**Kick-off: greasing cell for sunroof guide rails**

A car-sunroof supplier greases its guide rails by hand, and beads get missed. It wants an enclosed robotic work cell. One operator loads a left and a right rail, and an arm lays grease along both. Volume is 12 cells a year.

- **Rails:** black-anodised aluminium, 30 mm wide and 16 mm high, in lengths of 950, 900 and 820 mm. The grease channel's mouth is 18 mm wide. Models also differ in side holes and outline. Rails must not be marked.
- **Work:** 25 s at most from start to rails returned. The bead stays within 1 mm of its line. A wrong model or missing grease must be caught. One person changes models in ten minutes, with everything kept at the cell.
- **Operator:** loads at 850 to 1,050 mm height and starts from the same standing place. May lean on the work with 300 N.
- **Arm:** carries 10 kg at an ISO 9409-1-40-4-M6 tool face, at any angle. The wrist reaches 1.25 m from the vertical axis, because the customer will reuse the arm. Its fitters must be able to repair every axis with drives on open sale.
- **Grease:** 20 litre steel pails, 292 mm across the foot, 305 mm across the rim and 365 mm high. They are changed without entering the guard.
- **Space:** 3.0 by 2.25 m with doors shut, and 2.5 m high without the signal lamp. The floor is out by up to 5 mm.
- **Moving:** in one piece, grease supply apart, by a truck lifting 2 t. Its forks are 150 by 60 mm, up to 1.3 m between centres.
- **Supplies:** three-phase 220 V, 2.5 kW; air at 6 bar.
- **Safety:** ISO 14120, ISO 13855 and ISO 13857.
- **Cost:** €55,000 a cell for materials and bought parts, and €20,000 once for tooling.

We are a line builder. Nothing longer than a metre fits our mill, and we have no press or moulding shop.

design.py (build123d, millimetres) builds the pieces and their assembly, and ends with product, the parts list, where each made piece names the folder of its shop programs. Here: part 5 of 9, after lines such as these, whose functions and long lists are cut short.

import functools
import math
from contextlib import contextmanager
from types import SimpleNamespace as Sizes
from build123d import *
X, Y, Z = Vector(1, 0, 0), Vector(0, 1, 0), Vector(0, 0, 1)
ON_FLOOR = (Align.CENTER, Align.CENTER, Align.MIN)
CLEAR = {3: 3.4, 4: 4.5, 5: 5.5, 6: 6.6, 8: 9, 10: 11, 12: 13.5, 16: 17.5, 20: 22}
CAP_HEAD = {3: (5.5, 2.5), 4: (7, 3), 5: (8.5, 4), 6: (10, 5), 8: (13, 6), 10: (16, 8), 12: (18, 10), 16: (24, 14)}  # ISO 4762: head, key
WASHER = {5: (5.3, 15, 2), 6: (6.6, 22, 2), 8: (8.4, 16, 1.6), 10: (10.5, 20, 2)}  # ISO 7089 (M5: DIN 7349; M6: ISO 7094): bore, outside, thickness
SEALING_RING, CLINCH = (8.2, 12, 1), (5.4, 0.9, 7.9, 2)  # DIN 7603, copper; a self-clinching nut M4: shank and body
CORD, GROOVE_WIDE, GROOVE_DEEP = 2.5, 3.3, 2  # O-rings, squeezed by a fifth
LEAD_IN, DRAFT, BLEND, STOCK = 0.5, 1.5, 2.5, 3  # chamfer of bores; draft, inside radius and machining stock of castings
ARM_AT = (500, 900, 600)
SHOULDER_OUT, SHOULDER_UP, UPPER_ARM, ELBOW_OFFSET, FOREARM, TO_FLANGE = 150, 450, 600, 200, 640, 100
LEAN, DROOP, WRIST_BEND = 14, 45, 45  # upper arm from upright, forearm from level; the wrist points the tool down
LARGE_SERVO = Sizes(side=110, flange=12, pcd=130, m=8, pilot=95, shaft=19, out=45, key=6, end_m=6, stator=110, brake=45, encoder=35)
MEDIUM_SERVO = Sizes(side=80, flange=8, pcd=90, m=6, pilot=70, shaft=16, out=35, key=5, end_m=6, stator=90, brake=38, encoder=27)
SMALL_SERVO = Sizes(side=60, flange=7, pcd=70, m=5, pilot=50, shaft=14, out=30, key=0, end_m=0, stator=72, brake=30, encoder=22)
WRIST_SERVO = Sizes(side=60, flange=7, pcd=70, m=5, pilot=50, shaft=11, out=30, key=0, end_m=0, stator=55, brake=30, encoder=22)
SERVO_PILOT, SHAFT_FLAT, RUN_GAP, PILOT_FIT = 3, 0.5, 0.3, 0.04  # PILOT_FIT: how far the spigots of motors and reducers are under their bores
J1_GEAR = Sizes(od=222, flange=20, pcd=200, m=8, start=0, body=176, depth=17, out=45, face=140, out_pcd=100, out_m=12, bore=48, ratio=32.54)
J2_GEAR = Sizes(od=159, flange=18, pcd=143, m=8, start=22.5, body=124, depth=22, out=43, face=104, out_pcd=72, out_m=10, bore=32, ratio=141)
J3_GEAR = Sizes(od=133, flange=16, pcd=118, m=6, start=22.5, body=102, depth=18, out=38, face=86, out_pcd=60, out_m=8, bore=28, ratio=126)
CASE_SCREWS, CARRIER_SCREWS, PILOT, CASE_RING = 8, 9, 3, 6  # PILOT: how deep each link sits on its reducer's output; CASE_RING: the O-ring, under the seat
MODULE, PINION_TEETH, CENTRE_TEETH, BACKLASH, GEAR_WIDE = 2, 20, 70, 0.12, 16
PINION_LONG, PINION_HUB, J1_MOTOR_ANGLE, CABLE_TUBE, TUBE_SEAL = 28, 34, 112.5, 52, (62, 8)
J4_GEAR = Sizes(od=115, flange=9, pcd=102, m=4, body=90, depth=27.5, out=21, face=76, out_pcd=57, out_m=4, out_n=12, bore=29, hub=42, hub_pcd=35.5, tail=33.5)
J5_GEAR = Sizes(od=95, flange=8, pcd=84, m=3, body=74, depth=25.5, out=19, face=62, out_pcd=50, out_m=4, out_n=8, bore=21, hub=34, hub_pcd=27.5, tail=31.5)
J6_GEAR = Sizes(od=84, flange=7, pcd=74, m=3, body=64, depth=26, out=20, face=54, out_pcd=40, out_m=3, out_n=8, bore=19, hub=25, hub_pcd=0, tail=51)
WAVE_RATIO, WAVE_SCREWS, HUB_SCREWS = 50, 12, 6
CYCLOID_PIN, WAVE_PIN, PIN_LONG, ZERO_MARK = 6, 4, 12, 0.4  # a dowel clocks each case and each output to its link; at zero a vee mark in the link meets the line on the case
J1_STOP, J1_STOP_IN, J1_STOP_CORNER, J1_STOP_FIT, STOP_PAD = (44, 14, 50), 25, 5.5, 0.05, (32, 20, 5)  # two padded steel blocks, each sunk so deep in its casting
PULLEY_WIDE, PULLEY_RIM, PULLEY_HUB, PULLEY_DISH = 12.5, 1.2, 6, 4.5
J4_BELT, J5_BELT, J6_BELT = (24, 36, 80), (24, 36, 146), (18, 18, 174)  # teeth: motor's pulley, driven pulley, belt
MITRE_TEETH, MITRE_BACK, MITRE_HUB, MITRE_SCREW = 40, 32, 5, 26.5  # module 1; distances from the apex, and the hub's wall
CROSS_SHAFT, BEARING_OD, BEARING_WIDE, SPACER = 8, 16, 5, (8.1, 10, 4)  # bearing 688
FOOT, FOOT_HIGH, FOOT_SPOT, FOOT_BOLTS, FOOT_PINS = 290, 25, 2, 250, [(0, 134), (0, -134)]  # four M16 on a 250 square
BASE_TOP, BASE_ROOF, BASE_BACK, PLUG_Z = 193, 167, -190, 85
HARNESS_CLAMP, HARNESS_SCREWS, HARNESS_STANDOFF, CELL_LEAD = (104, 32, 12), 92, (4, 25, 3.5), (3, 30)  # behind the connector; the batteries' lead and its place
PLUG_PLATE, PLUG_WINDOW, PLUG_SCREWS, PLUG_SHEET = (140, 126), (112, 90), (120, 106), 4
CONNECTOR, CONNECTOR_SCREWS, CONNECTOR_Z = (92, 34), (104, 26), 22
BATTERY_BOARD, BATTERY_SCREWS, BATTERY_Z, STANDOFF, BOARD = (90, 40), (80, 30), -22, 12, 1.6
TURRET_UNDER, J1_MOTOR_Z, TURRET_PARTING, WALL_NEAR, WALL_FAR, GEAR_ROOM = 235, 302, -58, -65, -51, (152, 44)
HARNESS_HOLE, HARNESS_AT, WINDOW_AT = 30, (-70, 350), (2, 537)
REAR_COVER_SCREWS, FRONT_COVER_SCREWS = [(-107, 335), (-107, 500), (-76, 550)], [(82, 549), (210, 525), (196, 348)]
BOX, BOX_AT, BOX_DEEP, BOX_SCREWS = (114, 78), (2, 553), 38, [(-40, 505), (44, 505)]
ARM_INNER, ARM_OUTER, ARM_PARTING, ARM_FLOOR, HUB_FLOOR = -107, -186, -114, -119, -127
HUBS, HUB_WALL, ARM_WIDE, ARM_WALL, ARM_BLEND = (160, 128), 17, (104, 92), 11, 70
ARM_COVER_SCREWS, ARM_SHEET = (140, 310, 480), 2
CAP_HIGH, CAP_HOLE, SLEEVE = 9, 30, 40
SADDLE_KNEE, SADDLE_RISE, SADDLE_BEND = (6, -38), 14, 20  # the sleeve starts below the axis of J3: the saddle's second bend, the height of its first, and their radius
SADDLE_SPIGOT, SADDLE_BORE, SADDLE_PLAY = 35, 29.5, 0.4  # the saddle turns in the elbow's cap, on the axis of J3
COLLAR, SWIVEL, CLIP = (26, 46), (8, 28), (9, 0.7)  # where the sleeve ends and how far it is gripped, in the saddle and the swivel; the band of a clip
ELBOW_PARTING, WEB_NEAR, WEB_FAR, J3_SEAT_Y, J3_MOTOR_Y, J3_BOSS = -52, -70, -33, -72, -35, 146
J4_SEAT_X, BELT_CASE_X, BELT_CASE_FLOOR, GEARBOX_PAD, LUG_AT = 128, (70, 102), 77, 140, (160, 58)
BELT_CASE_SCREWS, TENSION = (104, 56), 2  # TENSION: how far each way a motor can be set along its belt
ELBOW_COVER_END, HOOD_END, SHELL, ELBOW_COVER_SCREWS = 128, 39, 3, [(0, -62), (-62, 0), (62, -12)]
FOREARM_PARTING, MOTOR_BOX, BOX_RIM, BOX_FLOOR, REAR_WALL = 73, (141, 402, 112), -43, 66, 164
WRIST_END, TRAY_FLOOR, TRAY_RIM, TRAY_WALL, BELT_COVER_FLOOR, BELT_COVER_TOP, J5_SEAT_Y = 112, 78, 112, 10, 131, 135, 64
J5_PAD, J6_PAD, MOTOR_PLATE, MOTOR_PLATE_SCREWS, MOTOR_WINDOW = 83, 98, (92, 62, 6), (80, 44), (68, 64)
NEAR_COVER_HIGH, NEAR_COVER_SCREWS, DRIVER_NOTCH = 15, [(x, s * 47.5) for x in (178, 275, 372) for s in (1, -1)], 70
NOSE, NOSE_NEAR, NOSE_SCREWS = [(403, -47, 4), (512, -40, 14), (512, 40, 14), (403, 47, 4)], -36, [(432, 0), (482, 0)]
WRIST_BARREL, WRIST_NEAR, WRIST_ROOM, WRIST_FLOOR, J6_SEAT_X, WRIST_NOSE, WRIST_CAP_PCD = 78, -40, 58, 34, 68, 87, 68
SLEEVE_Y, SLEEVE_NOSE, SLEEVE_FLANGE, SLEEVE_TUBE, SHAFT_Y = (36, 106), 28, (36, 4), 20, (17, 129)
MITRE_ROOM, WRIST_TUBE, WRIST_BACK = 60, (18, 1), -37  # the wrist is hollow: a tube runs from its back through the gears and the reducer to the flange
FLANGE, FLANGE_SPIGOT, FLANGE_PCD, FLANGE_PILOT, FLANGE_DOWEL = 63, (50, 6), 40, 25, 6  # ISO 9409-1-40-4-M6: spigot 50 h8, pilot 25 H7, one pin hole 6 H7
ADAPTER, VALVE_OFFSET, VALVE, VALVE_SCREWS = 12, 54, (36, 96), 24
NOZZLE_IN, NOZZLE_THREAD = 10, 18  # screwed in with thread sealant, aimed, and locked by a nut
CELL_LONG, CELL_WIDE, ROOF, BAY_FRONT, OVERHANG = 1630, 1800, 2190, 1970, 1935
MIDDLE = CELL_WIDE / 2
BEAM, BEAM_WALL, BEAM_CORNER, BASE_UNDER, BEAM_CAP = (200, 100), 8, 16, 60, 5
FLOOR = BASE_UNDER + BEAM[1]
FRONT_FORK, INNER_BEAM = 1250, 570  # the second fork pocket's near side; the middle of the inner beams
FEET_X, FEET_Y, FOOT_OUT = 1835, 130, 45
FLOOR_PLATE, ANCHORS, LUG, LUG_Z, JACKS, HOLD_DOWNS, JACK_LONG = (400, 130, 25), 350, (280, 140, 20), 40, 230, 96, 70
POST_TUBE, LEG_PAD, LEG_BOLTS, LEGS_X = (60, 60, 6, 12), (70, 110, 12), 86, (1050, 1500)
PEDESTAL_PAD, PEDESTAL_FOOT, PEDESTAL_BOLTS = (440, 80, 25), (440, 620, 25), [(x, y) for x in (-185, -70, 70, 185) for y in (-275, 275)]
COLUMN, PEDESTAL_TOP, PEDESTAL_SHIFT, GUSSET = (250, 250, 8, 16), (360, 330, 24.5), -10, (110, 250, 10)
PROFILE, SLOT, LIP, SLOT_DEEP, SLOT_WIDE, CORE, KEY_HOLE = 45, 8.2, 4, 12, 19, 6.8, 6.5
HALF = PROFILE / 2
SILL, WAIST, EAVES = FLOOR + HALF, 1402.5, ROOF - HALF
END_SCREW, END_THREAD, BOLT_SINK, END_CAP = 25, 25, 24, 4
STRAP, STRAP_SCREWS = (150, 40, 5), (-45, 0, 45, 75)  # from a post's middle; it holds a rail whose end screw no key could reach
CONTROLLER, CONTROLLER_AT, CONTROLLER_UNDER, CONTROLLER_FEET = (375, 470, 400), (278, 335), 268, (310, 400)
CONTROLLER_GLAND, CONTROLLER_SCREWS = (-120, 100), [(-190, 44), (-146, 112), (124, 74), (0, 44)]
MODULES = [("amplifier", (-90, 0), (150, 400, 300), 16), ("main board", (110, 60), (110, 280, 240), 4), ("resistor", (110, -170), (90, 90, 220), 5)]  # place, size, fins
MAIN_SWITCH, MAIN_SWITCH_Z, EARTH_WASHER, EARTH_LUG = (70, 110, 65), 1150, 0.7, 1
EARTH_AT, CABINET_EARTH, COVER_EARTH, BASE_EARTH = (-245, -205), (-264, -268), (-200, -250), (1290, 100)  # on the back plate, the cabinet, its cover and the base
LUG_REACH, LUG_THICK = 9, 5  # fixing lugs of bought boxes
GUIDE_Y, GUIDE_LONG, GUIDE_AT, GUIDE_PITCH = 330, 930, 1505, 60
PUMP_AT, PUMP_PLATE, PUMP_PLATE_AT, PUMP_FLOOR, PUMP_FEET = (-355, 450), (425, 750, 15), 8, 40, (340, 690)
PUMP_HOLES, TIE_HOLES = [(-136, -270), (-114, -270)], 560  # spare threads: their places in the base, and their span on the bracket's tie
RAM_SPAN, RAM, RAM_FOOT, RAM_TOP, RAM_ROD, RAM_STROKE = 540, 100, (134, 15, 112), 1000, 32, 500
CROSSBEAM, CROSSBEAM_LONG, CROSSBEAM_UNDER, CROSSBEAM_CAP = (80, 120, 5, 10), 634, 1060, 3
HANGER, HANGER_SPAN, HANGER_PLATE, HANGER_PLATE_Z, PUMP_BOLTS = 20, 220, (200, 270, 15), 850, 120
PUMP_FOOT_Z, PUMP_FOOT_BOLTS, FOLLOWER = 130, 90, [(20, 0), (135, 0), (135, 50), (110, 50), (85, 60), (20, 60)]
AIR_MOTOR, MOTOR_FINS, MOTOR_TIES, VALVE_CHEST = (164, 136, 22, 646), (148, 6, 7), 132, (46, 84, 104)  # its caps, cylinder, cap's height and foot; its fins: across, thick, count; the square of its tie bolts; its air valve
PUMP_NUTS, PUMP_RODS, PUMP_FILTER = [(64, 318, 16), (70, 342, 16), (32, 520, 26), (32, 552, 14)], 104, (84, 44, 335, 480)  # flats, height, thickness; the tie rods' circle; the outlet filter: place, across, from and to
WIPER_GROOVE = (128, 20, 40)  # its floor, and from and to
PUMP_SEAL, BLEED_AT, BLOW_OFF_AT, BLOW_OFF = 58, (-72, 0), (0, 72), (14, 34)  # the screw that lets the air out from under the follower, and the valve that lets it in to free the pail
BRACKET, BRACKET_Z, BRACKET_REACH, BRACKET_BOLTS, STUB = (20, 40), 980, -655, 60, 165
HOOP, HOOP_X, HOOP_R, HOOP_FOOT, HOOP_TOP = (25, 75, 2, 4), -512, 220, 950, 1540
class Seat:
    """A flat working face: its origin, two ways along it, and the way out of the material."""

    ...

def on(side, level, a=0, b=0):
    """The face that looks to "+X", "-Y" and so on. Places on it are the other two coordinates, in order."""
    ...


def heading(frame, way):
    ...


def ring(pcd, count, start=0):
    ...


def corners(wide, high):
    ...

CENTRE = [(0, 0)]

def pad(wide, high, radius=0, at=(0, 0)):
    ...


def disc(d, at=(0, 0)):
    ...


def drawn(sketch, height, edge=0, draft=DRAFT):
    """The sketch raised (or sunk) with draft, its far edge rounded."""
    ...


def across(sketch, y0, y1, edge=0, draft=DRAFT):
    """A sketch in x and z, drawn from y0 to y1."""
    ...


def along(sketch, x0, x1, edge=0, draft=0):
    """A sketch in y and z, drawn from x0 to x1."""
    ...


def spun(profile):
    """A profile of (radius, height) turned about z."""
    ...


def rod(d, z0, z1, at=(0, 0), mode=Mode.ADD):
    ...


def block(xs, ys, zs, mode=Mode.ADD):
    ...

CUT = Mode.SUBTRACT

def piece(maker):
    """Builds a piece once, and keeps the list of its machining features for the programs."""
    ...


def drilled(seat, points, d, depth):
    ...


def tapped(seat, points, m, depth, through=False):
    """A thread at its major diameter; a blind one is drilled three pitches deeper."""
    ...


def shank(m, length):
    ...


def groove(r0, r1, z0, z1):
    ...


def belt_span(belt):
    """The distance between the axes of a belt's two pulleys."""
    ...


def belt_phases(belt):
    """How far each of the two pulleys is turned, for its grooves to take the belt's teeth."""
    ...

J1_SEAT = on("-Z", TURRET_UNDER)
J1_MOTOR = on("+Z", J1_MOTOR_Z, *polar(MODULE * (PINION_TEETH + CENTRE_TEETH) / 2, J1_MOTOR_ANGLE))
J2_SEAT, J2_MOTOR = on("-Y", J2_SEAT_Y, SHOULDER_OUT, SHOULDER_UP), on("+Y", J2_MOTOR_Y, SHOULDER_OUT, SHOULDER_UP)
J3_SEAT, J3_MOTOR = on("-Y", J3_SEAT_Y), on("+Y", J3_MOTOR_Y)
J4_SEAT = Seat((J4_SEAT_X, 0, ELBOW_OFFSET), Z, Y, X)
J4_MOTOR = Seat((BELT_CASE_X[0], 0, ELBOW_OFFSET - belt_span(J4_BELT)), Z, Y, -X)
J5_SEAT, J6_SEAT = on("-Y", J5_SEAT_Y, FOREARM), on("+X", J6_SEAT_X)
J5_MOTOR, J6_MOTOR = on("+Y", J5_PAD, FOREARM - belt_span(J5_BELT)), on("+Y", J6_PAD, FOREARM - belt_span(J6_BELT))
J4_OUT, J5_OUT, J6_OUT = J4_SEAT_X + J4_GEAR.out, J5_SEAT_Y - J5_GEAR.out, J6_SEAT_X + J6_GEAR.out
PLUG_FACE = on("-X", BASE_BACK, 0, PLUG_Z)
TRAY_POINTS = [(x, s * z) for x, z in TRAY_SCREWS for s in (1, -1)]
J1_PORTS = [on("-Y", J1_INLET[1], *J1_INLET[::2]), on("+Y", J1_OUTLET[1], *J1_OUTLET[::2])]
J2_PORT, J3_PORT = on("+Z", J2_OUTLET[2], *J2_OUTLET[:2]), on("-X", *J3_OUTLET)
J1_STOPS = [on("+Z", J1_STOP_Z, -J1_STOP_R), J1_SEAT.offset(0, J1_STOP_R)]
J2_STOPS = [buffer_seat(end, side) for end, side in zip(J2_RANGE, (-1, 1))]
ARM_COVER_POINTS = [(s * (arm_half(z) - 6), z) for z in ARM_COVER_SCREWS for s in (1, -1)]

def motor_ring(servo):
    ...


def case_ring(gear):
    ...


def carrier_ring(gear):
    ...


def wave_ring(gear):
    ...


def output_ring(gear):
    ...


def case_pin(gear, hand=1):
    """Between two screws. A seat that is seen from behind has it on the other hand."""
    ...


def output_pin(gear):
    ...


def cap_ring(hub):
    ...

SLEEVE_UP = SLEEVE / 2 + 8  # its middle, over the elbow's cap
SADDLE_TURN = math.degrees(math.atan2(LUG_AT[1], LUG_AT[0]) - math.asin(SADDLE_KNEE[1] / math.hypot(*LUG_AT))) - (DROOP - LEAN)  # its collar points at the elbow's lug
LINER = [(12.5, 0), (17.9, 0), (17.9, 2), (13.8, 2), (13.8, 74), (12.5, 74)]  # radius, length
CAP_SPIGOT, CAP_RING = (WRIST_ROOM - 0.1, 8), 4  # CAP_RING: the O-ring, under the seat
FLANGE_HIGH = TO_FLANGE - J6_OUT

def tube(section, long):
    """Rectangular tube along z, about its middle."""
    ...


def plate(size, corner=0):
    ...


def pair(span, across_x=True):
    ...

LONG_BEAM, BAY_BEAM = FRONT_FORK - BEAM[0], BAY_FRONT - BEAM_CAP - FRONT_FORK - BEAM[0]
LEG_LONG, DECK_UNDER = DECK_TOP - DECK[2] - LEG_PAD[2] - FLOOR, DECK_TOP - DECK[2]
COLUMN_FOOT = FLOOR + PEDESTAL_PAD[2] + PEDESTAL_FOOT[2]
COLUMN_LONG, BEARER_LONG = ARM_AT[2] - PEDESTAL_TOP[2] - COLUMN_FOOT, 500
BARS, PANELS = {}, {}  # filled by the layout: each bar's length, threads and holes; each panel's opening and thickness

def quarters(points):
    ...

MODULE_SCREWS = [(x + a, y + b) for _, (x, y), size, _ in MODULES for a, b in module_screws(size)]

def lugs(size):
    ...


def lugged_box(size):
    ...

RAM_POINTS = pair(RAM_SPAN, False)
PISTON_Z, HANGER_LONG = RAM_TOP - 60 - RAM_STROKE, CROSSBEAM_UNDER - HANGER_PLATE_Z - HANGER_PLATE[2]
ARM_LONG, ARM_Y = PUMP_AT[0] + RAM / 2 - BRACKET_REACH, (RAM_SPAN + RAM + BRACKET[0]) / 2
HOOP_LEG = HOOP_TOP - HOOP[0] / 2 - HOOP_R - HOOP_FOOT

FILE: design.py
@piece
def make_blow_off_valve():
    flats, high = BLOW_OFF
    with BuildPart() as valve:
        with BuildSketch():
            RegularPolygon(flats / 2, 6, major_radius=False)
        extrude(amount=high - 12)
        add(spun([*shank(8, 10), (6, 0), (6, high), (0, high)]))
        rod(4, -10, high, mode=CUT)
    return valve.part


@piece
def make_levelling_foot():
    under = PUMP_FLOOR - PUMP_PLATE[2]
    with BuildPart() as foot:
        add(spun([(0, 0), (32, 0), (32, 8), (12, 16), (12, under), (6, under), (6, PUMP_FLOOR + 14), (0, PUMP_FLOOR + 14)]))
        extrude(pad(60, 28, 8, (30, 0)), amount=5)  # lug for an anchor
        drilled(on("+Z", 5), [(46, 0)], CLEAR[10], 5)
    return foot.part


@piece
def make_ram_cylinder():
    with BuildPart() as post:
        add(Pos(0, 0, PUMP_FLOOR) * drawn(pad(RAM_FOOT[0], RAM_FOOT[0], 8), RAM_FOOT[1], draft=0))
        add(Pos(0, 0, PUMP_FLOOR) * drawn(pad(RAM, RAM, 14), RAM_TOP - PUMP_FLOOR, draft=0))
        with Locations([(x, y, PUMP_FLOOR + 50) for x, y in quarters([(RAM / 2, -24), (RAM / 2, 0), (RAM / 2, 24)])]):
            Box(8, 8, RAM_TOP - PUMP_FLOOR - 100, align=ON_FLOOR, mode=CUT)  # sensor grooves
        rod(80, PISTON_Z, RAM_TOP - 30, mode=CUT)
        rod(70, PUMP_FLOOR + 30, PISTON_Z, mode=CUT)
        rod(RAM_ROD + 0.1, PISTON_Z, RAM_TOP, mode=CUT)
        drilled(on("+Z", PUMP_FLOOR + RAM_FOOT[1]), corners(RAM_FOOT[2], RAM_FOOT[2]), CLEAR[10], RAM_FOOT[1])
        tapped(on("-Y", -RAM / 2, 0, BRACKET_Z), pair(BRACKET_BOLTS), 8, 16)
    return post.part


@piece
def make_ram_rod():
    with BuildPart() as piston:
        rod(79.9, PISTON_Z, PISTON_Z + 30)
        rod(RAM_ROD, PISTON_Z, CROSSBEAM_UNDER)
        tapped(on("+Z", CROSSBEAM_UNDER), CENTRE, 16, 32)
    return piston.part


@piece
def make_crossbeam():
    top = on("+Y", CROSSBEAM[1] / 2)
    with BuildPart() as beam:
        tube(CROSSBEAM, CROSSBEAM_LONG)
        for points, m in ((RAM_POINTS, 16), (pair(HANGER_SPAN, False), 12)):  # the heads go in through the upper wall and bear on the lower
            drilled(top, points, CAP_HEAD[m][0] + 2, CROSSBEAM[2])
            drilled(on("-Y", -CROSSBEAM[1] / 2), points, CLEAR[m], CROSSBEAM[2])
    return beam.part


@piece
def make_crossbeam_cap():
    with BuildPart() as cap:
        plate((CROSSBEAM[0] - 4, CROSSBEAM[1] - 4, CROSSBEAM_CAP), CROSSBEAM[3] - 2)
    return cap.part


@piece
def make_hanger_rod():
    with BuildPart() as hanger:
        rod(HANGER, 0, HANGER_LONG)
        tapped(on("+Z", HANGER_LONG), CENTRE, 12, 32)
        tapped(on("-Z", 0), CENTRE, 12, 24)
    return hanger.part


PUMP_VALVE = (70, 70, 130)


@piece
def make_hanger_plate():
    top = on("+Z", HANGER_PLATE[2])
    with BuildPart() as carrier:
        plate(HANGER_PLATE, 15)
        drilled(top, pair(HANGER_SPAN, False), CLEAR[12], HANGER_PLATE[2])
        drilled(top, ring(PUMP_BOLTS, 4, 45), CLEAR[8], HANGER_PLATE[2])
        tapped(top, lugs(PUMP_VALVE), 6, HANGER_PLATE[2], through=True)
    return carrier.part


@piece
def make_pump_air_valve():
    with BuildPart() as valve:
        lugged_box((PUMP_VALVE[0] - 6, *PUMP_VALVE[1:]))
        rod(44, PUMP_VALVE[2], PUMP_VALVE[2] + 40)
        add(along(disc(44, (0, 80)), 0, PUMP_VALVE[0] / 2 + 22))  # gauge
    return valve.part


def hexagon(flats, z0, z1, at=(0, 0)):
    with BuildSketch(Plane.XY.offset(z0)) as nut:
        with Locations(at):
            RegularPolygon(flats / 2, 6, major_radius=False)
    extrude(nut.sketch, amount=z1 - z0)


def air_motor():
    (side, bore, cap, foot), (fin, thick, fins), (deep, wide, high), top = AIR_MOTOR, MOTOR_FINS, VALVE_CHEST, HANGER_PLATE_Z
    middle = (top + foot) / 2
    with BuildPart() as motor:
        rod(bore, foot, top)
        for z in (foot, top - cap):
            extrude(Plane.XY.offset(z) * pad(side, side, 18), amount=cap)
        for k in range(fins):
            rod(fin, middle + 18 * (k - (fins - 1) / 2) - thick / 2, middle + 18 * (k - (fins - 1) / 2) + thick / 2)
        for at in corners(MOTOR_TIES, MOTOR_TIES):
            rod(12, foot - 18, top - cap, at)
            hexagon(19, foot - 11, foot, at)
        add(along(pad(wide, high, 8, (0, middle)), bore / 2 - 20, bore / 2 + deep, 4))  # air valve, with its cover's screws
        add([along(disc(11, (y, middle + z)), bore / 2, bore / 2 + deep + 6, 1) for y, z in corners(wide - 22, high - 22)])
        add(across(disc(20, (bore / 2 + deep / 2, middle)), 0, -wide / 2 - 10, draft=0))
        add(across(disc(44, (bore / 2 + deep / 2, middle)), -wide / 2 - 10, -wide / 2 - 80, 6, 0))  # muffler
    return motor.part


@piece
def make_grease_pump():
    top, foot, (out, across_filter, low, high) = AIR_MOTOR[3], PUMP_FOOT_Z, PUMP_FILTER
    lower = [(0, 486), (26, 486), (30, 492), (34, 492), (34, 460), (64, 460), (64, 440), (38, 440), (38, 428), (42, 426), (42, 374), (36, 368), (28, 362), (28, foot + 40), (33, foot + 36), (33, foot + 12),
             (58, foot + 12), (58, foot), (18, foot), (18, 380), (0, 380)]  # wet cup, flange, outlet housing, cylinder and foot valve
    with BuildPart() as pump:
        for flats, z, thick in PUMP_NUTS:
            hexagon(flats, z, z + thick)
        rod(36, foot, 380, mode=CUT)
        add(spun(lower))
        rod(20, 480, top)  # piston rod; the upper nuts couple it to the motor
        rod(126, top - 14, top)
        add(air_motor())
        tapped(on("+Z", HANGER_PLATE_Z), ring(PUMP_BOLTS, 4, 45), 8, 14)
        for at in ring(PUMP_RODS, 3, 60):
            rod(14, 424, top - 14, at)
            hexagon(19, 429, 440, at)
        add(along(disc(26, (0, 400)), 0, out))  # outlet, to the filter and its regulator
        add(Pos(out, 0, 0) * spun([(0, low), (across_filter / 2, low, 8), (across_filter / 2, 380), (across_filter / 2 + 3, 380), (across_filter / 2 + 3, 420), (16, 420), (16, high - 24), (0, high - 24)]))
        hexagon(24, high - 24, high, (out, 0))
        add(across(disc(12, (out, 400)), 0, -36, draft=0))
        add(across(disc(44, (out, 400)), -36, -56, 2, 0))  # gauge
        add(along(disc(7, (0, 400)), 0, out), mode=CUT)
        rod(7, 380, 402, mode=CUT)
        rod(8, 394, high, (out, 0), CUT)
        groove((PUMP_SEAL - GROOVE_WIDE) / 2, (PUMP_SEAL + GROOVE_WIDE) / 2, foot, foot + GROOVE_DEEP)
        drilled(on("+Z", foot + 12), ring(PUMP_FOOT_BOLTS, 4, 45), CLEAR[8], 12)
    return pump.part


@piece
def make_follower_plate():
    with BuildPart() as follower:
        add(spun(FOLLOWER))
        groove(WIPER_GROOVE[0], FOLLOWER[1][0], *WIPER_GROOVE[1:])
        tapped(on("+Z", FOLLOWER[-1][1]), ring(PUMP_FOOT_BOLTS, 4, 45) + [BLEED_AT, BLOW_OFF_AT], 8, 16)
        drilled(on("-Z", 0), [BLEED_AT, BLOW_OFF_AT], 5, FOLLOWER[-1][1] - 16)
    return follower.part


@piece
def make_wiper_ring():
    """Drawn with its lips folded up, as at the pail's foot; free, it is 310 across. It is stretched over the follower's upper lip into the groove, and that lip takes the push of the grease."""
    r, low, high = WIPER_GROOVE
    with BuildPart() as wiper:
        add(spun([(r - 1.5, low), (r + 8, low), (r + 17, low + 17), (r + 13.5, low + 17), (r + 8, low + 6),
                  (r + 8, high - 6), (r + 17, high + 11), (r + 13.5, high + 11), (r + 8, high), (r - 1.5, high)]))  # two lips
    return wiper.part


def bracket_bar(long):
    block((0, long), (-BRACKET[0] / 2, BRACKET[0] / 2), (-BRACKET[1] / 2, BRACKET[1] / 2))


@piece
def make_bracket_arm():
    with BuildPart() as arm:
        bracket_bar(ARM_LONG)
        drilled(on("+Y", BRACKET[0] / 2, ARM_LONG - RAM / 2), pair(BRACKET_BOLTS), CLEAR[8], BRACKET[0])
    return arm.part


@piece
def make_bracket_tie():
    with BuildPart() as tie:
        bracket_bar(RAM_SPAN + RAM)
        tapped(on("+Z", BRACKET[1] / 2, (RAM_SPAN + RAM) / 2), pair(TIE_HOLES), 8, 16)
    return tie.part


@piece
def make_bracket_stub():
    with BuildPart() as stub:
        bracket_bar(STUB)
    return stub.part


@piece
def make_hose_hoop():
    with BuildPart() as hoop:
        with BuildLine(Plane.YZ) as path:
            Line((0, 0), (0, HOOP_LEG))
            ThreePointArc((0, HOOP_LEG), (HOOP_R, HOOP_LEG + HOOP_R), (2 * HOOP_R, HOOP_LEG))
            Line((2 * HOOP_R, HOOP_LEG), (2 * HOOP_R, 0))
        with BuildSketch():
            RectangleRounded(HOOP[1], HOOP[0], HOOP[3])
            RectangleRounded(HOOP[1] - 2 * HOOP[2], HOOP[0] - 2 * HOOP[2], HOOP[3] - HOOP[2], mode=CUT)
        sweep(path=path.line)
    return hoop.part


# ======== The layout, in the order of assembly
# Sawn and cut edges that neither the tumbler nor a program breaks are filed 0.3 by hand before coating, which isn't drawn
# All screws of the arm and the shuttle, set screws too, go in with medium threadlocker, which isn't drawn
# "press" on a rubber or plastic piece: it is pushed or stretched into place, and its lips or ribs hold it; an insert is set hot
PLACES, BODIES, JOINS, STEPS, SOCKETS = {}, {"frame": []}, [], [[]], {}


def listed(vector):
    return [round(v, 4) for v in Vector(vector)]


def copy_of(name, at, body="frame"):
    PLACES.setdefault(name, []).append(at)
    BODIES.setdefault(body, []).append(f"{name}-{len(PLACES[name])}")
    return BODIES[body][-1]


def step(copies, way, travel=250):
    """Puts copies in, from one way or along several moves."""
    STEPS[-1].append({"put": copies, **({"path": [listed(move) for move in way]} if isinstance(way, list) else {"from": listed(way), "travel": travel})})
    return copies


def put(name, at, body="frame", way=Z, travel=250):
    """The way that it comes from is given in the piece's own axes."""
    return step([copy_of(name, at, body)], [heading(at, move) for move in way] if isinstance(way, list) else heading(at, way), travel)[0]


def put_all(name, seat, points, body="frame", travel=250, way=None):
    return step([copy_of(name, seat.place(*p), body) for p in points], way or seat.out, travel)


def screws(m, length, seat, points, body="frame", kind="Cap screw", travel=250, way=None):
    return put_all(f"{kind} M{m}x{length}", seat, points, body, travel, way)


def unit(name, parts, way, travel=250):
    """A bought unit: its parts as (part, place, body)."""
    return step([copy_of(f"{name} {part}", at, body) for part, at, body in parts], way, travel)


def wound(name, at, body="frame"):
    # A belt is looped over its pulleys while the motor is loose, and a gasket strip is pushed onto its panel's edge
    STEPS[-1].append({"put": [copy_of(name, at, body)], "in_place": "wound"})


@contextmanager
def aside(name, way, travel=250):
    STEPS.append([])
    yield STEPS[-1]
    group = STEPS.pop()
    STEPS[-1].append({"group": name, "steps": group})
    step([f"@{name}"], way, travel)


def grease_plug(seat, point, body, travel=250):
    put_all("Sealing ring", seat, [point], body, travel)
    screws(8, 12, seat.offset(SEALING_RING[2]), [point], body, travel=travel)


def washed_screws(m, length, seat, points, body):
    put_all(f"Washer M{m}", seat, points, body)
    screws(m, length, seat.offset(WASHER[m][2]), points, body)


def join(kind, first, *others):
    JOINS.extend([first, other, kind] for other in others)


def clocking_pin(held_in, d, seat, points, body):
    """A diamond pin, pressed half way into the piece whose face that seat is. The pilot centres the two, and this bears only along the bolt circle."""
    turned = [(a, b, 90 + math.degrees(math.atan2(b * seat.out.cross(seat.u).dot(seat.v), a))) for a, b in points]
    join("press", held_in, *put_all(f"Diamond pin {d}x{PIN_LONG}", seat.offset(-PIN_LONG / 2), turned, body, 40))


def sleeve_grommet(held_in, seat, body):
    grommet = put("Sleeve grommet", seat.place(), body)
    join("press", held_in, grommet)
    join("clamp", grommet, put("Hose clip", seat.offset(5).place(), body, travel=40))


BASE_FRAME = Pos(*ARM_AT)
UPPER_FRAME = BASE_FRAME * Pos(SHOULDER_OUT, 0, SHOULDER_UP) * Rot(0, LEAN, 0)
ELBOW_FRAME = UPPER_FRAME * Pos(0, 0, UPPER_ARM) * Rot(0, DROOP - LEAN, 0)
FOREARM_FRAME = ELBOW_FRAME * Pos(0, 0, ELBOW_OFFSET)
WRIST_FRAME = FOREARM_FRAME * Pos(FOREARM, 0, 0) * Rot(0, WRIST_BEND, 0)
TOOL_FACE = Seat((TO_FLANGE, 0, 0), Y, Z, X).within(WRIST_FRAME)


def servo(name, motor, flange, body, rotor, turn=0, sockets=0):
    """A motor whose flange lies on that seat, its shaft pointing into it; its rotor and its sockets are turned as given."""
    at = flange.back.place(turn=sockets)
    SOCKETS[rotor] = (motor, at)
    return unit(name, [("stator", at, body), ("brake", at, body), ("encoder", at, body), ("rotor", flange.back.place(turn=turn), rotor)], flange.out, 400)


def cycloid_joint(axis, gear, name, motor, seat, flange, link, body, z):
    """The reducer in the link that holds its case, and the motor behind it. Like that of J1, the motor's flange is bedded in sealant, which isn't drawn"""
    rotor, hub = f"{axis} rotor", on("-Y", ARM_INNER - PILOT + gear.out, 0, z).within(UPPER_FRAME)
    clocking_pin(link, CYCLOID_PIN, seat, case_pin(gear), body)
    unit(f"{axis} reducer", [("case", seat.place(), body), ("seal", seat.place(), body), ("case O-ring", seat.offset(-CASE_RING).place(), body), ("carrier", hub.place(), "upper arm"),
                             ("face O-ring", hub.offset(gear.out - GROOVE_DEEP + CORD / 2).place(), "upper arm"), ("input gear", flange.back.place(), rotor)], seat.out)
    screws(gear.m, {8: 30, 6: 25}[gear.m], seat.offset(gear.flange), case_ring(gear), body)
    clocking_pin(f"{axis} reducer carrier-1", CYCLOID_PIN, hub.offset(gear.out), output_pin(gear), "upper arm")
    servo(name, motor, flange, body, rotor, sockets=180 * (axis == "J2"))
    screws(motor.m, {8: 25, 6: 18}[motor.m], flange.offset(motor.flange), motor_ring(motor), body, travel=400)
    screws(motor.end_m, 30, flange.back.offset(motor.out + 20), CENTRE, rotor)


def wave_unit(axis, gear, seat, body, output, turn=0, bend=0):
    """Its input and its output are turned as given."""
    unit(f"{axis} reducer", [("housing", seat.place(), body), ("seal", seat.place(), body), ("output", seat.place(turn=bend), output), ("input", seat.place(turn=turn), f"{axis} input")], seat.out)
    clocking_pin(f"{axis} reducer output-1", WAVE_PIN, on("+Z", gear.out).within(seat.place(turn=bend)), output_pin(gear), output)


def wave_screws(gear, seat, body):
    screws(gear.m, 16 if gear.m == 4 else 14 if gear is J5_GEAR else 12, seat.offset(gear.flange), wave_ring(gear), body)


def pulley(name, at, bore, side, body):
    """A pulley, pushed onto its shaft from its own +z, and its set screw."""
    put(name, at, body)
    put("Set screw M4x5", at * Pos(bore / 2 + 5 - SHAFT_FLAT, 0, side * (PULLEY_WIDE + PULLEY_HUB) / 2) * Rot(0, 90, 0), body, travel=60)


def hollow_pulley(axis, gear, at, side):
    put(f"{axis} hollow pulley", at, f"{axis} input", Z * side)
    screws(3, 12, on("+Z" if side > 0 else "-Z", side * (PULLEY_WIDE / 2 - PULLEY_DISH)).within(at), ring(gear.hub_pcd, HUB_SCREWS), f"{axis} input")


def mitre_gear(name, bore, at, body):
    put(name, at, body, -Z)
    put("Set screw M4x5", at * Pos(bore / 2 + 5 - SHAFT_FLAT, 0, MITRE_SCREW) * Rot(0, 90, 0), body, travel=80)


def j1_stop(seat, body):
    stop, (_, wide, high) = put("J1 stop block", seat.offset(-J1_STOP_IN).place(), body, travel=60), J1_STOP
    screws(6, 55, seat.offset(high - J1_STOP_IN - 6.5), CENTRE, body, travel=80)
    for s in (1, -1):
        flank = Seat(seat.at(0, s * (wide - J1_STOP_FIT) / 2, high - J1_STOP_IN - STOP_PAD[1] / 2), X, Z, Y * s)
        join("glue", stop, put("J1 stop pad", flank.place(), body, travel=20))


def lay_base_and_turret():
    B = BASE_FRAME
    join("press", put("Arm base", B), put("Harness bush", on("-Z", BASE_ROOF - 2).within(B).place()))
    j1_stop(J1_STOPS[0].within(B), "frame")
    with aside("connector plate", -X):
        plate = PLUG_FACE.within(B)
        inside = plate.back.offset(0, 0, BATTERY_Z)
        put("Connector plate", plate.place(turn=180))
        put("Heavy connector", plate.offset(PLUG_SHEET).place(0, CONNECTOR_Z))
        screws(4, 10, plate.offset(PLUG_SHEET + 3, 0, CONNECTOR_Z), corners(*CONNECTOR_SCREWS), kind="Button screw")
        put_all("Standoff", inside, corners(*BATTERY_SCREWS))
        screws(3, 8, plate.offset(PLUG_SHEET, 0, BATTERY_Z), corners(*BATTERY_SCREWS))
        put("Battery board", inside.offset(STANDOFF).place())
        screws(3, 8, inside.offset(STANDOFF + BOARD), corners(*BATTERY_SCREWS))
        behind = plate.back.offset(0, 0, CONNECTOR_Z)
        put_all("Clamp standoff", behind, pair(HARNESS_SCREWS))
        put("Harness clamp", behind.offset(HARNESS_STANDOFF[1]).place())
        screws(4, 20, behind.offset(HARNESS_STANDOFF[1] + HARNESS_CLAMP[2]), pair(HARNESS_SCREWS))
    screws(5, 10, plate.offset(PLUG_SHEET), corners(*PLUG_SCREWS))
    with aside("turret", Z):
        seat, gear_z = J1_SEAT.within(B), J1_MOTOR_Z - LARGE_SERVO.out + 1
        join("press", put("Turret", B, "turret"), put("Tube seal", seat.offset(-GEAR_ROOM[1] - LEAD_IN).back.place(), "turret", -Z))
        clocking_pin("Turret-1", CYCLOID_PIN, seat, case_pin(J1_GEAR, -1), "turret")
        unit("J1 reducer", [("case", seat.place(), "turret"), ("seal", seat.place(), "turret"), ("case O-ring", seat.offset(-CASE_RING).place(), "turret"), ("carrier", seat.place(), "frame"),
                            ("centre gear", B * Pos(0, 0, gear_z) * Rot(0, 0, J1_MOTOR_ANGLE), "J1 gear")], -Z)
        screws(J1_GEAR.m, 35, seat.offset(J1_GEAR.flange), case_ring(J1_GEAR), "turret")
        clocking_pin("J1 reducer carrier-1", CYCLOID_PIN, seat.offset(J1_GEAR.out), output_pin(J1_GEAR), "frame")
        j1_stop(J1_STOPS[1].within(B), "turret")
        for stop in J2_STOPS:
            put("J2 buffer", stop.within(B).place(), "turret", travel=40)
        for port in (*J1_PORTS, J2_PORT):
            grease_plug(port.within(B), CENTRE[0], "turret")
    screws(J1_GEAR.out_m, 45, on("-Z", BASE_ROOF).within(B), carrier_ring(J1_GEAR))
    flange, turn = J1_MOTOR.within(B), (J1_MOTOR_ANGLE + 180 - 180 / PINION_TEETH) % (360 / PINION_TEETH)
    with aside("J1 motor", Z, 400):
        servo("Large servo", LARGE_SERVO, flange, "turret", "J1 rotor", -turn)
        at = flange.offset(gear_z - J1_MOTOR_Z).place(turn=turn)
        put("Pinion", at, "J1 rotor", -Z)
        put("Set screw M5x6", at * Pos(0, LARGE_SERVO.shaft / 2 + 6, (GEAR_WIDE + PINION_LONG) / 2) * Rot(-90, 0, 0), "J1 rotor")
    screws(LARGE_SERVO.m, 25, flange.offset(LARGE_SERVO.flange), motor_ring(LARGE_SERVO), "turret", travel=400)
    cycloid_joint("J2", J2_GEAR, "Large servo", LARGE_SERVO, J2_SEAT.within(B), J2_MOTOR.within(B), "Turret-1", "turret", 0)
    for name, points in (("Rear turret cover", REAR_COVER_SCREWS), ("Front turret cover", FRONT_COVER_SCREWS)):
        with aside(name.lower(), Y, 300):
            join("press", put(name, B, "turret"), *put_all("Threaded insert", on("-Y", WALL_FAR).within(B), points, "turret"))
    screws(6, 25, on("-Y", WALL_NEAR).within(B), REAR_COVER_SCREWS + FRONT_COVER_SCREWS, "turret")
    put("Cable box", B, "turret", -Y)
    screws(5, 14, on("-Y", WALL_NEAR - 6).within(B), BOX_SCREWS, "turret")
    sleeve_grommet("Turret-1", on("-Y", WALL_NEAR, *HARNESS_AT).within(B), "turret")


def arm_hub(gear, z, length):
    floor = on("-Y", HUB_FLOOR, 0, z).within(UPPER_FRAME)
    washed_screws(gear.out_m, length, floor, carrier_ring(gear), "upper arm")
    grease_plug(floor, CENTRE[0], "upper arm")

def lay_elbow():
    E, (motor_turn, input_turn) = ELBOW_FRAME, belt_phases(J4_BELT)
    seat, flange = J4_SEAT.within(E), J4_MOTOR.within(E)
    plane = seat.offset(-J4_GEAR.tail - PULLEY_WIDE / 2, -belt_span(J4_BELT))
    casing = put("Elbow casing", E, "elbow")
    sleeve_grommet(casing, on("-Y", WEB_NEAR, *LUG_AT).within(E), "elbow")
    grease_plug(J3_PORT.within(E), CENTRE[0], "elbow")
    cycloid_joint("J3", J3_GEAR, "Medium servo", MEDIUM_SERVO, J3_SEAT.within(E), J3_MOTOR.within(E), casing, "elbow", UPPER_ARM)
    clocking_pin(casing, WAVE_PIN, seat, case_pin(J4_GEAR), "elbow")
    wave_unit("J4", J4_GEAR, seat, "elbow", "forearm", input_turn)
    wave_screws(J4_GEAR, seat, "elbow")
    hollow_pulley("J4", J4_GEAR, plane.place(belt_span(J4_BELT), 0, input_turn), -1)
    with aside("belt case", [heading(E, -X * 24), heading(E, Y * 200)]):
        put("Belt case", E, "elbow")
        with aside("J4 motor", flange.out):
            servo("Small servo", SMALL_SERVO, flange, "elbow", "J4 rotor", motor_turn, -90)
            pulley("J4 motor pulley", plane.place(turn=motor_turn), SMALL_SERVO.shaft, 1, "J4 rotor")
        screws(SMALL_SERVO.m, 14, flange.offset(SMALL_SERVO.flange), motor_ring(SMALL_SERVO), "elbow")
    wound("J4 belt", plane.place(), "elbow")  # to change it, the four leads that pass through it are unplugged in the forearm
    washed_screws(5, 45, Seat((BELT_CASE_X[0], 0, ELBOW_OFFSET), Y, Z, -X).within(E), corners(*BELT_CASE_SCREWS), "elbow")
    put("Elbow cover", E, "elbow", Y)
    screws(4, 12, on("+Y", WEB_FAR + 5).within(E), ELBOW_COVER_SCREWS, "elbow")


def wrist_motor(axis, belt, seat, level):
    """A motor on its plate in the forearm, with its pulley's middle at that level."""
    top, turn = seat.within(FOREARM_FRAME), belt_phases(belt)[0]
    with aside(f"{axis} motor", Y):
        put("Motor plate", top.place(), "forearm")
        servo("Wrist servo", WRIST_SERVO, top.back, "forearm", f"{axis} rotor", turn, 180)
        screws(WRIST_SERVO.m, 14, top.back.offset(WRIST_SERVO.flange), motor_ring(WRIST_SERVO), "forearm")
        pulley(f"{axis} motor pulley", top.offset(level - seat.origin.Y).place(turn=turn), WRIST_SERVO.shaft, -1, f"{axis} rotor")
    screws(4, 12, top.offset(MOTOR_PLATE[2]), corners(*MOTOR_PLATE_SCREWS), "forearm")
    return top.offset(level - seat.origin.Y)


def lay_forearm_and_wrist():
    F, W, forward = FOREARM_FRAME, WRIST_FRAME, heading(FOREARM_FRAME, X)
    with aside("forearm", forward):
        put("Forearm", F, "forearm")
        put("Cable liner", on("-X", J4_OUT + LINER[2][1]).within(F).place(), "forearm")
    screws(J4_GEAR.out_m, 20, on("+X", REAR_WALL).within(F), output_ring(J4_GEAR), "forearm", way=[forward * 40, -Y * 150])
    seat, turn, level = J5_SEAT.within(F), belt_phases(J5_BELT)[1], J5_SEAT_Y + J5_GEAR.tail + PULLEY_WIDE / 2
    clocking_pin("Forearm-1", WAVE_PIN, seat, case_pin(J5_GEAR), "forearm")
    wave_unit("J5", J5_GEAR, seat, "forearm", "wrist", -turn, -WRIST_BEND)
    wave_screws(J5_GEAR, seat, "forearm")
    hollow_pulley("J5", J5_GEAR, on("+Y", level, FOREARM).within(F).place(turn=turn), 1)
    phase, groove_to_groove = belt_phases(J6_BELT)[1], 360 / J6_BELT[1]
    phase += groove_to_groove * round((WRIST_BEND - phase) / groove_to_groove)  # the cross shaft's flats face the bore of J6, through which the key reaches its gear's set screw
    with aside("wrist", -Y):
        put("Wrist housing", W, "wrist")
        with aside("cross shaft", Y):
            axis = on("+Y", 0).within(W)
            sleeve = put("Bearing sleeve", axis.offset(SLEEVE_Y[0]).place(), "wrist")
            for y, way in ((SLEEVE_Y[0], -Y), (SLEEVE_Y[1] - BEARING_WIDE, Y)):
                outer, inner = unit("Bearing", [("outer ring", axis.offset(y).place(), "wrist"), ("inner ring", axis.offset(y).place(), "J6 shaft")], way)
                join("glue", sleeve, outer)
                join("press", "Cross shaft-1", inner)
                if way.Y < 0:
                    put("Cross shaft", axis.offset(SHAFT_Y[0]).place(turn=phase - WRIST_BEND), "J6 shaft")
        put("Spacer ring", axis.offset(MITRE_BACK).place(), "J6 shaft", -Z)
        mitre_gear("Mitre gear", CROSS_SHAFT, axis.place(turn=phase - WRIST_BEND), "J6 shaft")
    screws(J5_GEAR.out_m, 16, on("-Y", WRIST_FLOOR).within(W), output_ring(J5_GEAR), "wrist")
    seat, turn = J6_SEAT.within(W), 180 / MITRE_TEETH - phase
    clocking_pin("Wrist housing-1", WAVE_PIN, seat, case_pin(J6_GEAR), "wrist")
    with aside("J6 reducer", seat.out, 150):
        wave_unit("J6", J6_GEAR, seat, "wrist", "flange", turn)
        mitre_gear("Hollow mitre gear", J6_GEAR.hub, on("+X", 0).within(W).place(turn=turn), "J6 input")
    wave_screws(J6_GEAR, seat, "wrist")
    join("glue", "Wrist housing-1", put("Wrist tube", on("+X", WRIST_BACK).within(W).place(), "wrist", -Z, 150))
    cap = on("-Y", WRIST_NEAR).within(W)
    with aside("wrist cap", -Y):
        join("press", put("Wrist cap", cap.place(), "wrist"), put("Wrist cap O-ring", cap.offset(-CAP_RING).place(), "wrist", -Z))
        grease_plug(cap.offset(4), CENTRE[0], "wrist")
    screws(3, 12, cap.offset(4), ring(WRIST_CAP_PCD, 4, 45), "wrist")
    wound("J5 belt", wrist_motor("J5", J5_BELT, J5_MOTOR, level).place(), "forearm")
    plane = wrist_motor("J6", J6_BELT, J6_MOTOR, SLEEVE_Y[1] + SPACER[2] + PULLEY_WIDE / 2)
    put("Spacer ring", axis.offset(SLEEVE_Y[1]).place(), "J6 shaft")
    pulley("Cross shaft pulley", plane.place(belt_span(J6_BELT), 0, phase), CROSS_SHAFT, 1, "J6 shaft")
    wound("J6 belt", plane.place(), "forearm")
    put("Belt cover", F, "forearm", Y)
    screws(4, 30, on("+Y", BELT_COVER_TOP - 2).within(F), TRAY_POINTS, "forearm")
    put("Forearm cover", F, "forearm", -Y)
    screws(4, 12, on("-Y", BOX_RIM - 6).within(F), NEAR_COVER_SCREWS, "forearm")
    put("Forearm nose", F, "forearm", -Y)
    screws(4, 12, on("-Y", BOX_FLOOR - 4).within(F), NOSE_SCREWS, "forearm")


def lay_tool():
    face = TOOL_FACE
    put("Tool flange", face.offset(-FLANGE_HIGH).place(), "flange", travel=150)
    screws(J6_GEAR.out_m, 12, face.offset(-4), output_ring(J6_GEAR), "flange", travel=150)
    with aside("tool", face.out, 100):
        foot = face.offset(ADAPTER, VALVE_OFFSET)
        clocking_pin(put("Tool adapter", face.offset(-PILOT).place(), "flange"), FLANGE_DOWEL, face.back, [(FLANGE_PCD / 2, 0)], "flange")
        put("Grease valve", foot.place(), "flange")
        screws(4, 30, face.back.offset(PILOT, VALVE_OFFSET), corners(VALVE_SCREWS, VALVE_SCREWS), "flange")
        with aside("nozzle", face.out):
            put("Nozzle", foot.offset(VALVE[1] - NOZZLE_IN).place(), "flange")
            put("Thin nut M10", foot.offset(VALVE[1]).place(), "flange", -Z, 40)
    screws(6, 20, face.offset(ADAPTER), ring(FLANGE_PCD, 4, 45), "flange", travel=200)


def lay_arm():
    U = UPPER_FRAME
    lay_base_and_turret()
    put("Upper arm", U, "upper arm", -Y)
    arm_hub(J2_GEAR, 0, 35)
    with aside("elbow", Y):
        lay_elbow()
    arm_hub(J3_GEAR, UPPER_ARM, 30)
    rim = on("-Y", ARM_OUTER).within(U)
    put("Upper arm cover", rim.place(), "upper arm")
    screws(4, 10, rim.offset(ARM_SHEET), ARM_COVER_POINTS, "upper arm", "Button screw")
    put("Shoulder cap", rim.place(), "upper arm")
    with aside("elbow cap", -Y):
        put("Elbow cap", rim.place(0, UPPER_ARM), "upper arm")
        at = rim.offset(CAP_HIGH).place(0, UPPER_ARM, SADDLE_TURN)
        saddle = put("Sleeve saddle", at, "saddle")
        join("snap", saddle, put("Circlip", rim.back.offset(SADDLE_PLAY).place(0, UPPER_ARM), "saddle", travel=30))
        join("clamp", saddle, put("Hose clip", on("+X", COLLAR[1] - CLIP[0] - 2, SADDLE_KNEE[1], SLEEVE_UP).within(at).place(), "saddle", travel=30))
    for hub, z in zip(HUBS, (0, UPPER_ARM)):
        screws(5, 20, rim.offset(CAP_HIGH, 0, z), cap_ring(hub), "upper arm", "Button screw")
    put("Sleeve swivel", rim.offset(CAP_HIGH).place(), "upper arm")
    screws(4, 12, rim.offset(CAP_HIGH + 4), ring(SLEEVE + 16, 2, 90), "upper arm")
    lay_forearm_and_wrist()
    lay_tool()


# ---- Bars, panels and slot nuts
LAID, ABOVE = [], ROOF  # each bar as it lies; the way up and out of the posts' slots
SIDES = {"X": (Y, Z), "Y": (Z, X), "Z": (X, Y)}


def bar(name, start, end, ends=(0, 1), body="frame", way=Z, travel=ABOVE):
    """A length of profile with a screw in the ends named; their heads slide into the neighbours' slots."""
    start, run = Vector(start), Vector(end) - Vector(start)
    u, v = SIDES["X" if run.X else "Y" if run.Y else "Z"]
    seat = Seat(start, u, v, run.normalized())
    kind = BARS.setdefault(name, Sizes(long=run.length, threads=set(), keys=set(), bolts=set()))
    assert abs(kind.long - run.length) < 1e-6, name
    with aside(f"{name.lower()} {len(PLACES.get(name, [])) + 1}", way, travel):
        put(name, seat.place(), body)
        nuts = nut_step(seat.out, run.length + 50)
        heads = [seat.offset(run.length + LIP) if end else seat.back.offset(LIP) for end in ends]
        for end, head in zip(ends, heads):
            kind.threads.add(end)
            screws(8, END_SCREW, head, CENTRE, body, "Button screw", 60)
    LAID.append(Sizes(kind=kind, seat=seat, body=body, nuts=nuts, heads=heads))


def nut_step(way, travel):
    """The moment at which slot nuts are slid in; those who use them add them."""
    step([], way, travel)
    return STEPS[-1][-1]


def host(point):
    """The bar in which a point lies, and how far along it."""
    for laid in LAID:
        local = [(point - laid.seat.origin).dot(w) for w in (laid.seat.u, laid.seat.v, laid.seat.out)]
        if max(abs(local[0]), abs(local[1])) < HALF and 0 < local[2] < laid.kind.long:
            return laid, round(local[2], 3)


def side_of(laid, way):
    return "+X" if abs(way.dot(laid.seat.u)) > 0.5 else "+Y"


def slot_screws(seat, points, thick, nuts=None, kind="Button screw", way=None, travel=150):
    """M6 screws through what lies that thick on a bar's face, each into a slot nut."""
    for point in points:
        laid, _ = host(seat.at(*point, -LIP))
        (nuts or laid.nuts)["put"].append(copy_of("Slot nut", Location(Plane(seat.at(*point, -LIP), x_dir=laid.seat.out, z_dir=seat.out)), laid.body))
    length = next(n for n in (65, 30, 25, 20, 16, 12) if n <= thick + SLOT_DEEP - 0.5)
    screws(6, length, seat.offset(thick), points, laid.body, kind, travel, way)


def bar_bolts(top, points, length):
    """M8 screws sunk in a bar, down into what it lies on."""
    for point in points:
        laid, s = host(Vector(*point, top - 1))
        laid.kind.bolts.add((side_of(laid, Z), s))
    screws(8, length, on("+Z", top - BOLT_SINK), points, travel=ABOVE if top < ROOF else 100)


def strap(seat, toward, nuts):
    """Across a post, toward the rail that has no end screw there."""
    seat = Seat(seat.origin, seat.u * toward, seat.v, seat.out)
    put("Strap", seat.place(), travel=60)
    slot_screws(seat, [(s, 0) for s in STRAP_SCREWS if s], STRAP[2], travel=60)
    slot_screws(seat, CENTRE, STRAP[2], nuts, travel=60)


def rail_x(name, x0, x1, y, z, **how):
    bar(name, (x0 + HALF, y, z), (x1 - HALF, y, z), **how)


def rail_y(name, y0, y1, x, z, **how):
    bar(name, (x, y0 + HALF, z), (x, y1 - HALF, z), **how)


def post(name, x, y, top=EAVES - HALF):
    bar(name, (x, y, FLOOR), (x, y, top), ends=())
    if top == EAVES - HALF:
        BARS[name].threads.add(1)


def panel(name, side, level, first, second, thick, body="frame", way=Z):
    """A panel in its gasket, between the bars whose middles lie at first and at second."""
    size = PANELS[name] = (first[1] - first[0] - PROFILE, second[1] - second[0] - PROFILE, thick)
    at = on(side, level, sum(first) / 2, sum(second) / 2).offset(-thick / 2).place()
    with aside(f"{name.lower()} {len(PLACES.get(name, [])) + 1}", way, ABOVE):
        put(name, at, body)
        wound("Gasket {:.0f} by {:.0f}".format(*size), at, body)


def finish(steps):
    """Drops empty steps, and the groups that hold only one copy."""
    kept = []
    for item in steps:
        if "group" in item:
            item["steps"] = finish(item["steps"])
        elif kept and "group" in kept[-1] and len(kept[-1]["steps"]) == 1:
            item["put"] = kept.pop()["steps"][0]["put"]
        if item.get("put") != []:
            kept.append(item)
    return kept


def lying(x, y, z, way):
    """The place of a tube that lies along that way, with its own y upward."""
    return Location(Plane((x, y, z), x_dir=Z.cross(way), z_dir=way))


def end_caps(seat, points, *bars):
    for cap, held in zip(put_all("End cap", seat, points, travel=40), bars):
        join("press", held, cap)


def earth_lug(seat, turn):
    """On bare metal, which the serrated washer bites into."""
    put("Earth lock washer", seat.place(), travel=60)
    put("Earth lug", seat.offset(EARTH_WASHER).place(turn=turn), travel=60)
    return seat.offset(EARTH_WASHER + EARTH_LUG)


def earth_stud(seat, thick, turn=0):
    put("Earth stud", seat.back.offset(thick).place())
    put("Nut M6", earth_lug(seat, turn).place(), travel=60)


FEET = [Seat((FEET_X, 0, 0), -X, -Y, Z), Seat((FEET_X, CELL_WIDE, 0), X, Y, Z), Seat((0, FEET_Y, 0), Y, -X, Z), Seat((0, CELL_WIDE - FEET_Y, 0), Y, -X, Z)]


def lay_base():
    z, half, top = BASE_UNDER + BEAM[1] / 2, BEAM[0] / 2, on("+Z", FLOOR)
    for foot in FEET:
        put("Floor plate", foot.place(0, FOOT_OUT))
    with aside("base", Z):  # MAG welded; its threads are cut afterward
        rear = put("Rear fork tube", lying(half, MIDDLE, z, -Y), way=Y)
        fork = put("Front fork tube", lying(FRONT_FORK + half, MIDDLE, z, Y), way=Y)
        front = put("Front beam", lying(BAY_FRONT - half, MIDDLE, z, Y), way=Y)
        inner, short, sides, bays = [], [], [], []
        for s in (-1, 1):
            edge, inward = MIDDLE + s * (MIDDLE - half), MIDDLE + s * (MIDDLE - INNER_BEAM)
            sides.append(put("Side beam", lying(BEAM[0] + LONG_BEAM / 2, edge, z, X * -s), way=Y))
            inner.append(put("Inner beam", lying(BEAM[0] + LONG_BEAM / 2, inward, z, X), way=Y))
            short.append(put("Short beam", lying((FRONT_FORK + BAY_FRONT) / 2, inward, z, X), way=Y))
            bays.append(put("Bay beam", lying(BAY_FRONT - BEAM_CAP - BAY_BEAM / 2, edge, z, X * -s), way=Y))
            join("weld", bays[-1], fork, front, put("Beam cap", on("+X", BAY_FRONT - BEAM_CAP, edge, z).place()))
        join("weld", rear, *sides, *inner)
        join("weld", fork, *sides, *inner, *short)
        join("weld", front, *short)
        for foot, beam in zip(FEET, (*bays, rear, rear)):
            join("weld", beam, put("Foot lug", foot.offset(LUG_Z).place(0, 5), way=-Z))
        for k, s in enumerate((-1, 1)):
            join("weld", inner[k], put("Pedestal pad", top.place(ARM_AT[0], MIDDLE + s * (PEDESTAL_FOOT[1] - PEDESTAL_PAD[1]) / 2, 180 * k)))
            for x, beam in zip(LEGS_X, (inner[k], short[k])):
                leg = put("Slide leg", top.offset(LEG_LONG / 2).place(x, MIDDLE + s * GUIDE_Y))
                join("weld", leg, beam, put("Leg pad", top.offset(LEG_LONG).place(x, MIDDLE + s * GUIDE_Y)))
        for (x, _), beams in zip(pair(CONTROLLER_FEET[0]), ([rear], [sides[0], inner[0]])):
            join("weld", put("Controller bearer", lying(CONTROLLER_AT[0] + x, CONTROLLER_AT[1], FLOOR + POST_TUBE[1] / 2, Y), way=Y), *beams)
    for k, foot in enumerate(FEET):
        lug = foot.offset(LUG_Z + LUG[2], 0, FOOT_OUT)
        for n, at in enumerate(pair(JACKS)):
            with aside(f"jack {2 * k + n + 1}", Z):
                screws(20, JACK_LONG, foot.offset(FLOOR_PLATE[2] + JACK_LONG, 0, FOOT_OUT), [at], kind="Hexagon bolt")
                put("Nut M20", lug.place(*at), way=-Z)
        screws(16, 55, lug, pair(HOLD_DOWNS), kind="Hold-down bolt")
    screws(6, 10, earth_lug(top.offset(0, *BASE_EARTH), 90), CENTRE, kind="Button screw")
    for k, side, s in ((0, "-Y", -1), (0, "+Y", 1), (1, "-Y", -1)):  # the pedestal's pad shields the fourth end
        end = on(side, CONTROLLER_AT[1] + s * BEARER_LONG / 2, CONTROLLER_AT[0] + pair(CONTROLLER_FEET[0])[k][0], FLOOR + POST_TUBE[1] / 2)
        join("press", f"Controller bearer-{k + 1}", put("Tube plug", end.place(), travel=40))


def pins(held_in, seat, points, body="frame"):
    for name, kind, at in zip(("Dowel 12x30", "Diamond pin"), ("press", "glue"), points):
        join(kind, held_in, put(name, seat.place(*at), body))


def lay_pedestal_and_arm():
    foot, top = on("+Z", COLUMN_FOOT, *ARM_AT[:2]), on("+Z", ARM_AT[2], *ARM_AT[:2])
    with aside("pedestal", Z, 700):  # MAG welded; its top is then drilled, reamed and ground
        under = put("Pedestal foot", foot.offset(-PEDESTAL_FOOT[2]).place())
        column = put("Pedestal column", foot.offset(COLUMN_LONG / 2).place(), travel=500)
        for x, y in corners(140, COLUMN[1]):
            out = Y if y > 0 else -Y
            at = Location(Plane(foot.at(x, y), x_dir=out, z_dir=out.cross(Z))) * Pos(0, 0, -GUSSET[2] / 2)
            join("weld", put("Gusset", at, way=X), under, column)
        join("weld", column, under, put("Pedestal top", top.offset(-PEDESTAL_TOP[2]).place(PEDESTAL_SHIFT)))
    screws(16, 45, foot, PEDESTAL_BOLTS, kind="Hexagon bolt", travel=700)
    pins("Pedestal top-1", top.offset(-15), FOOT_PINS)
    with aside("arm", Z, 500):
        lay_arm()
    for x, y in corners(FOOT_BOLTS, FOOT_BOLTS):
        screws(16, 45, top.offset(FOOT_HIGH - FOOT_SPOT), [(x, y)], kind="Hexagon bolt", way=[Z * 50, Y * math.copysign(400, y)])


def lay_controller():
    at = Pos(*CONTROLLER_AT, CONTROLLER_UNDER)
    with aside("controller", -Y, 700):  # it comes assembled
        unit("Controller", [("cabinet", at, "frame"), ("switches", at, "frame")] + [(part, at * Pos(*place, 2), "frame") for part, place, _, _ in MODULES], Z)
        screws(5, 10, on("-Z", 0).within(at), MODULE_SCREWS)
        screws(4, 6, on("+X", CONTROLLER[0] / 2 + 1).within(at), CONTROLLER_SCREWS, kind="Button screw")
    screws(6, 12, on("+Z", FLOOR + POST_TUBE[1] + LUG_THICK, *CONTROLLER_AT), corners(CONTROLLER_FEET[0], CONTROLLER_FEET[1] + 56), kind="Hexagon bolt", travel=25)
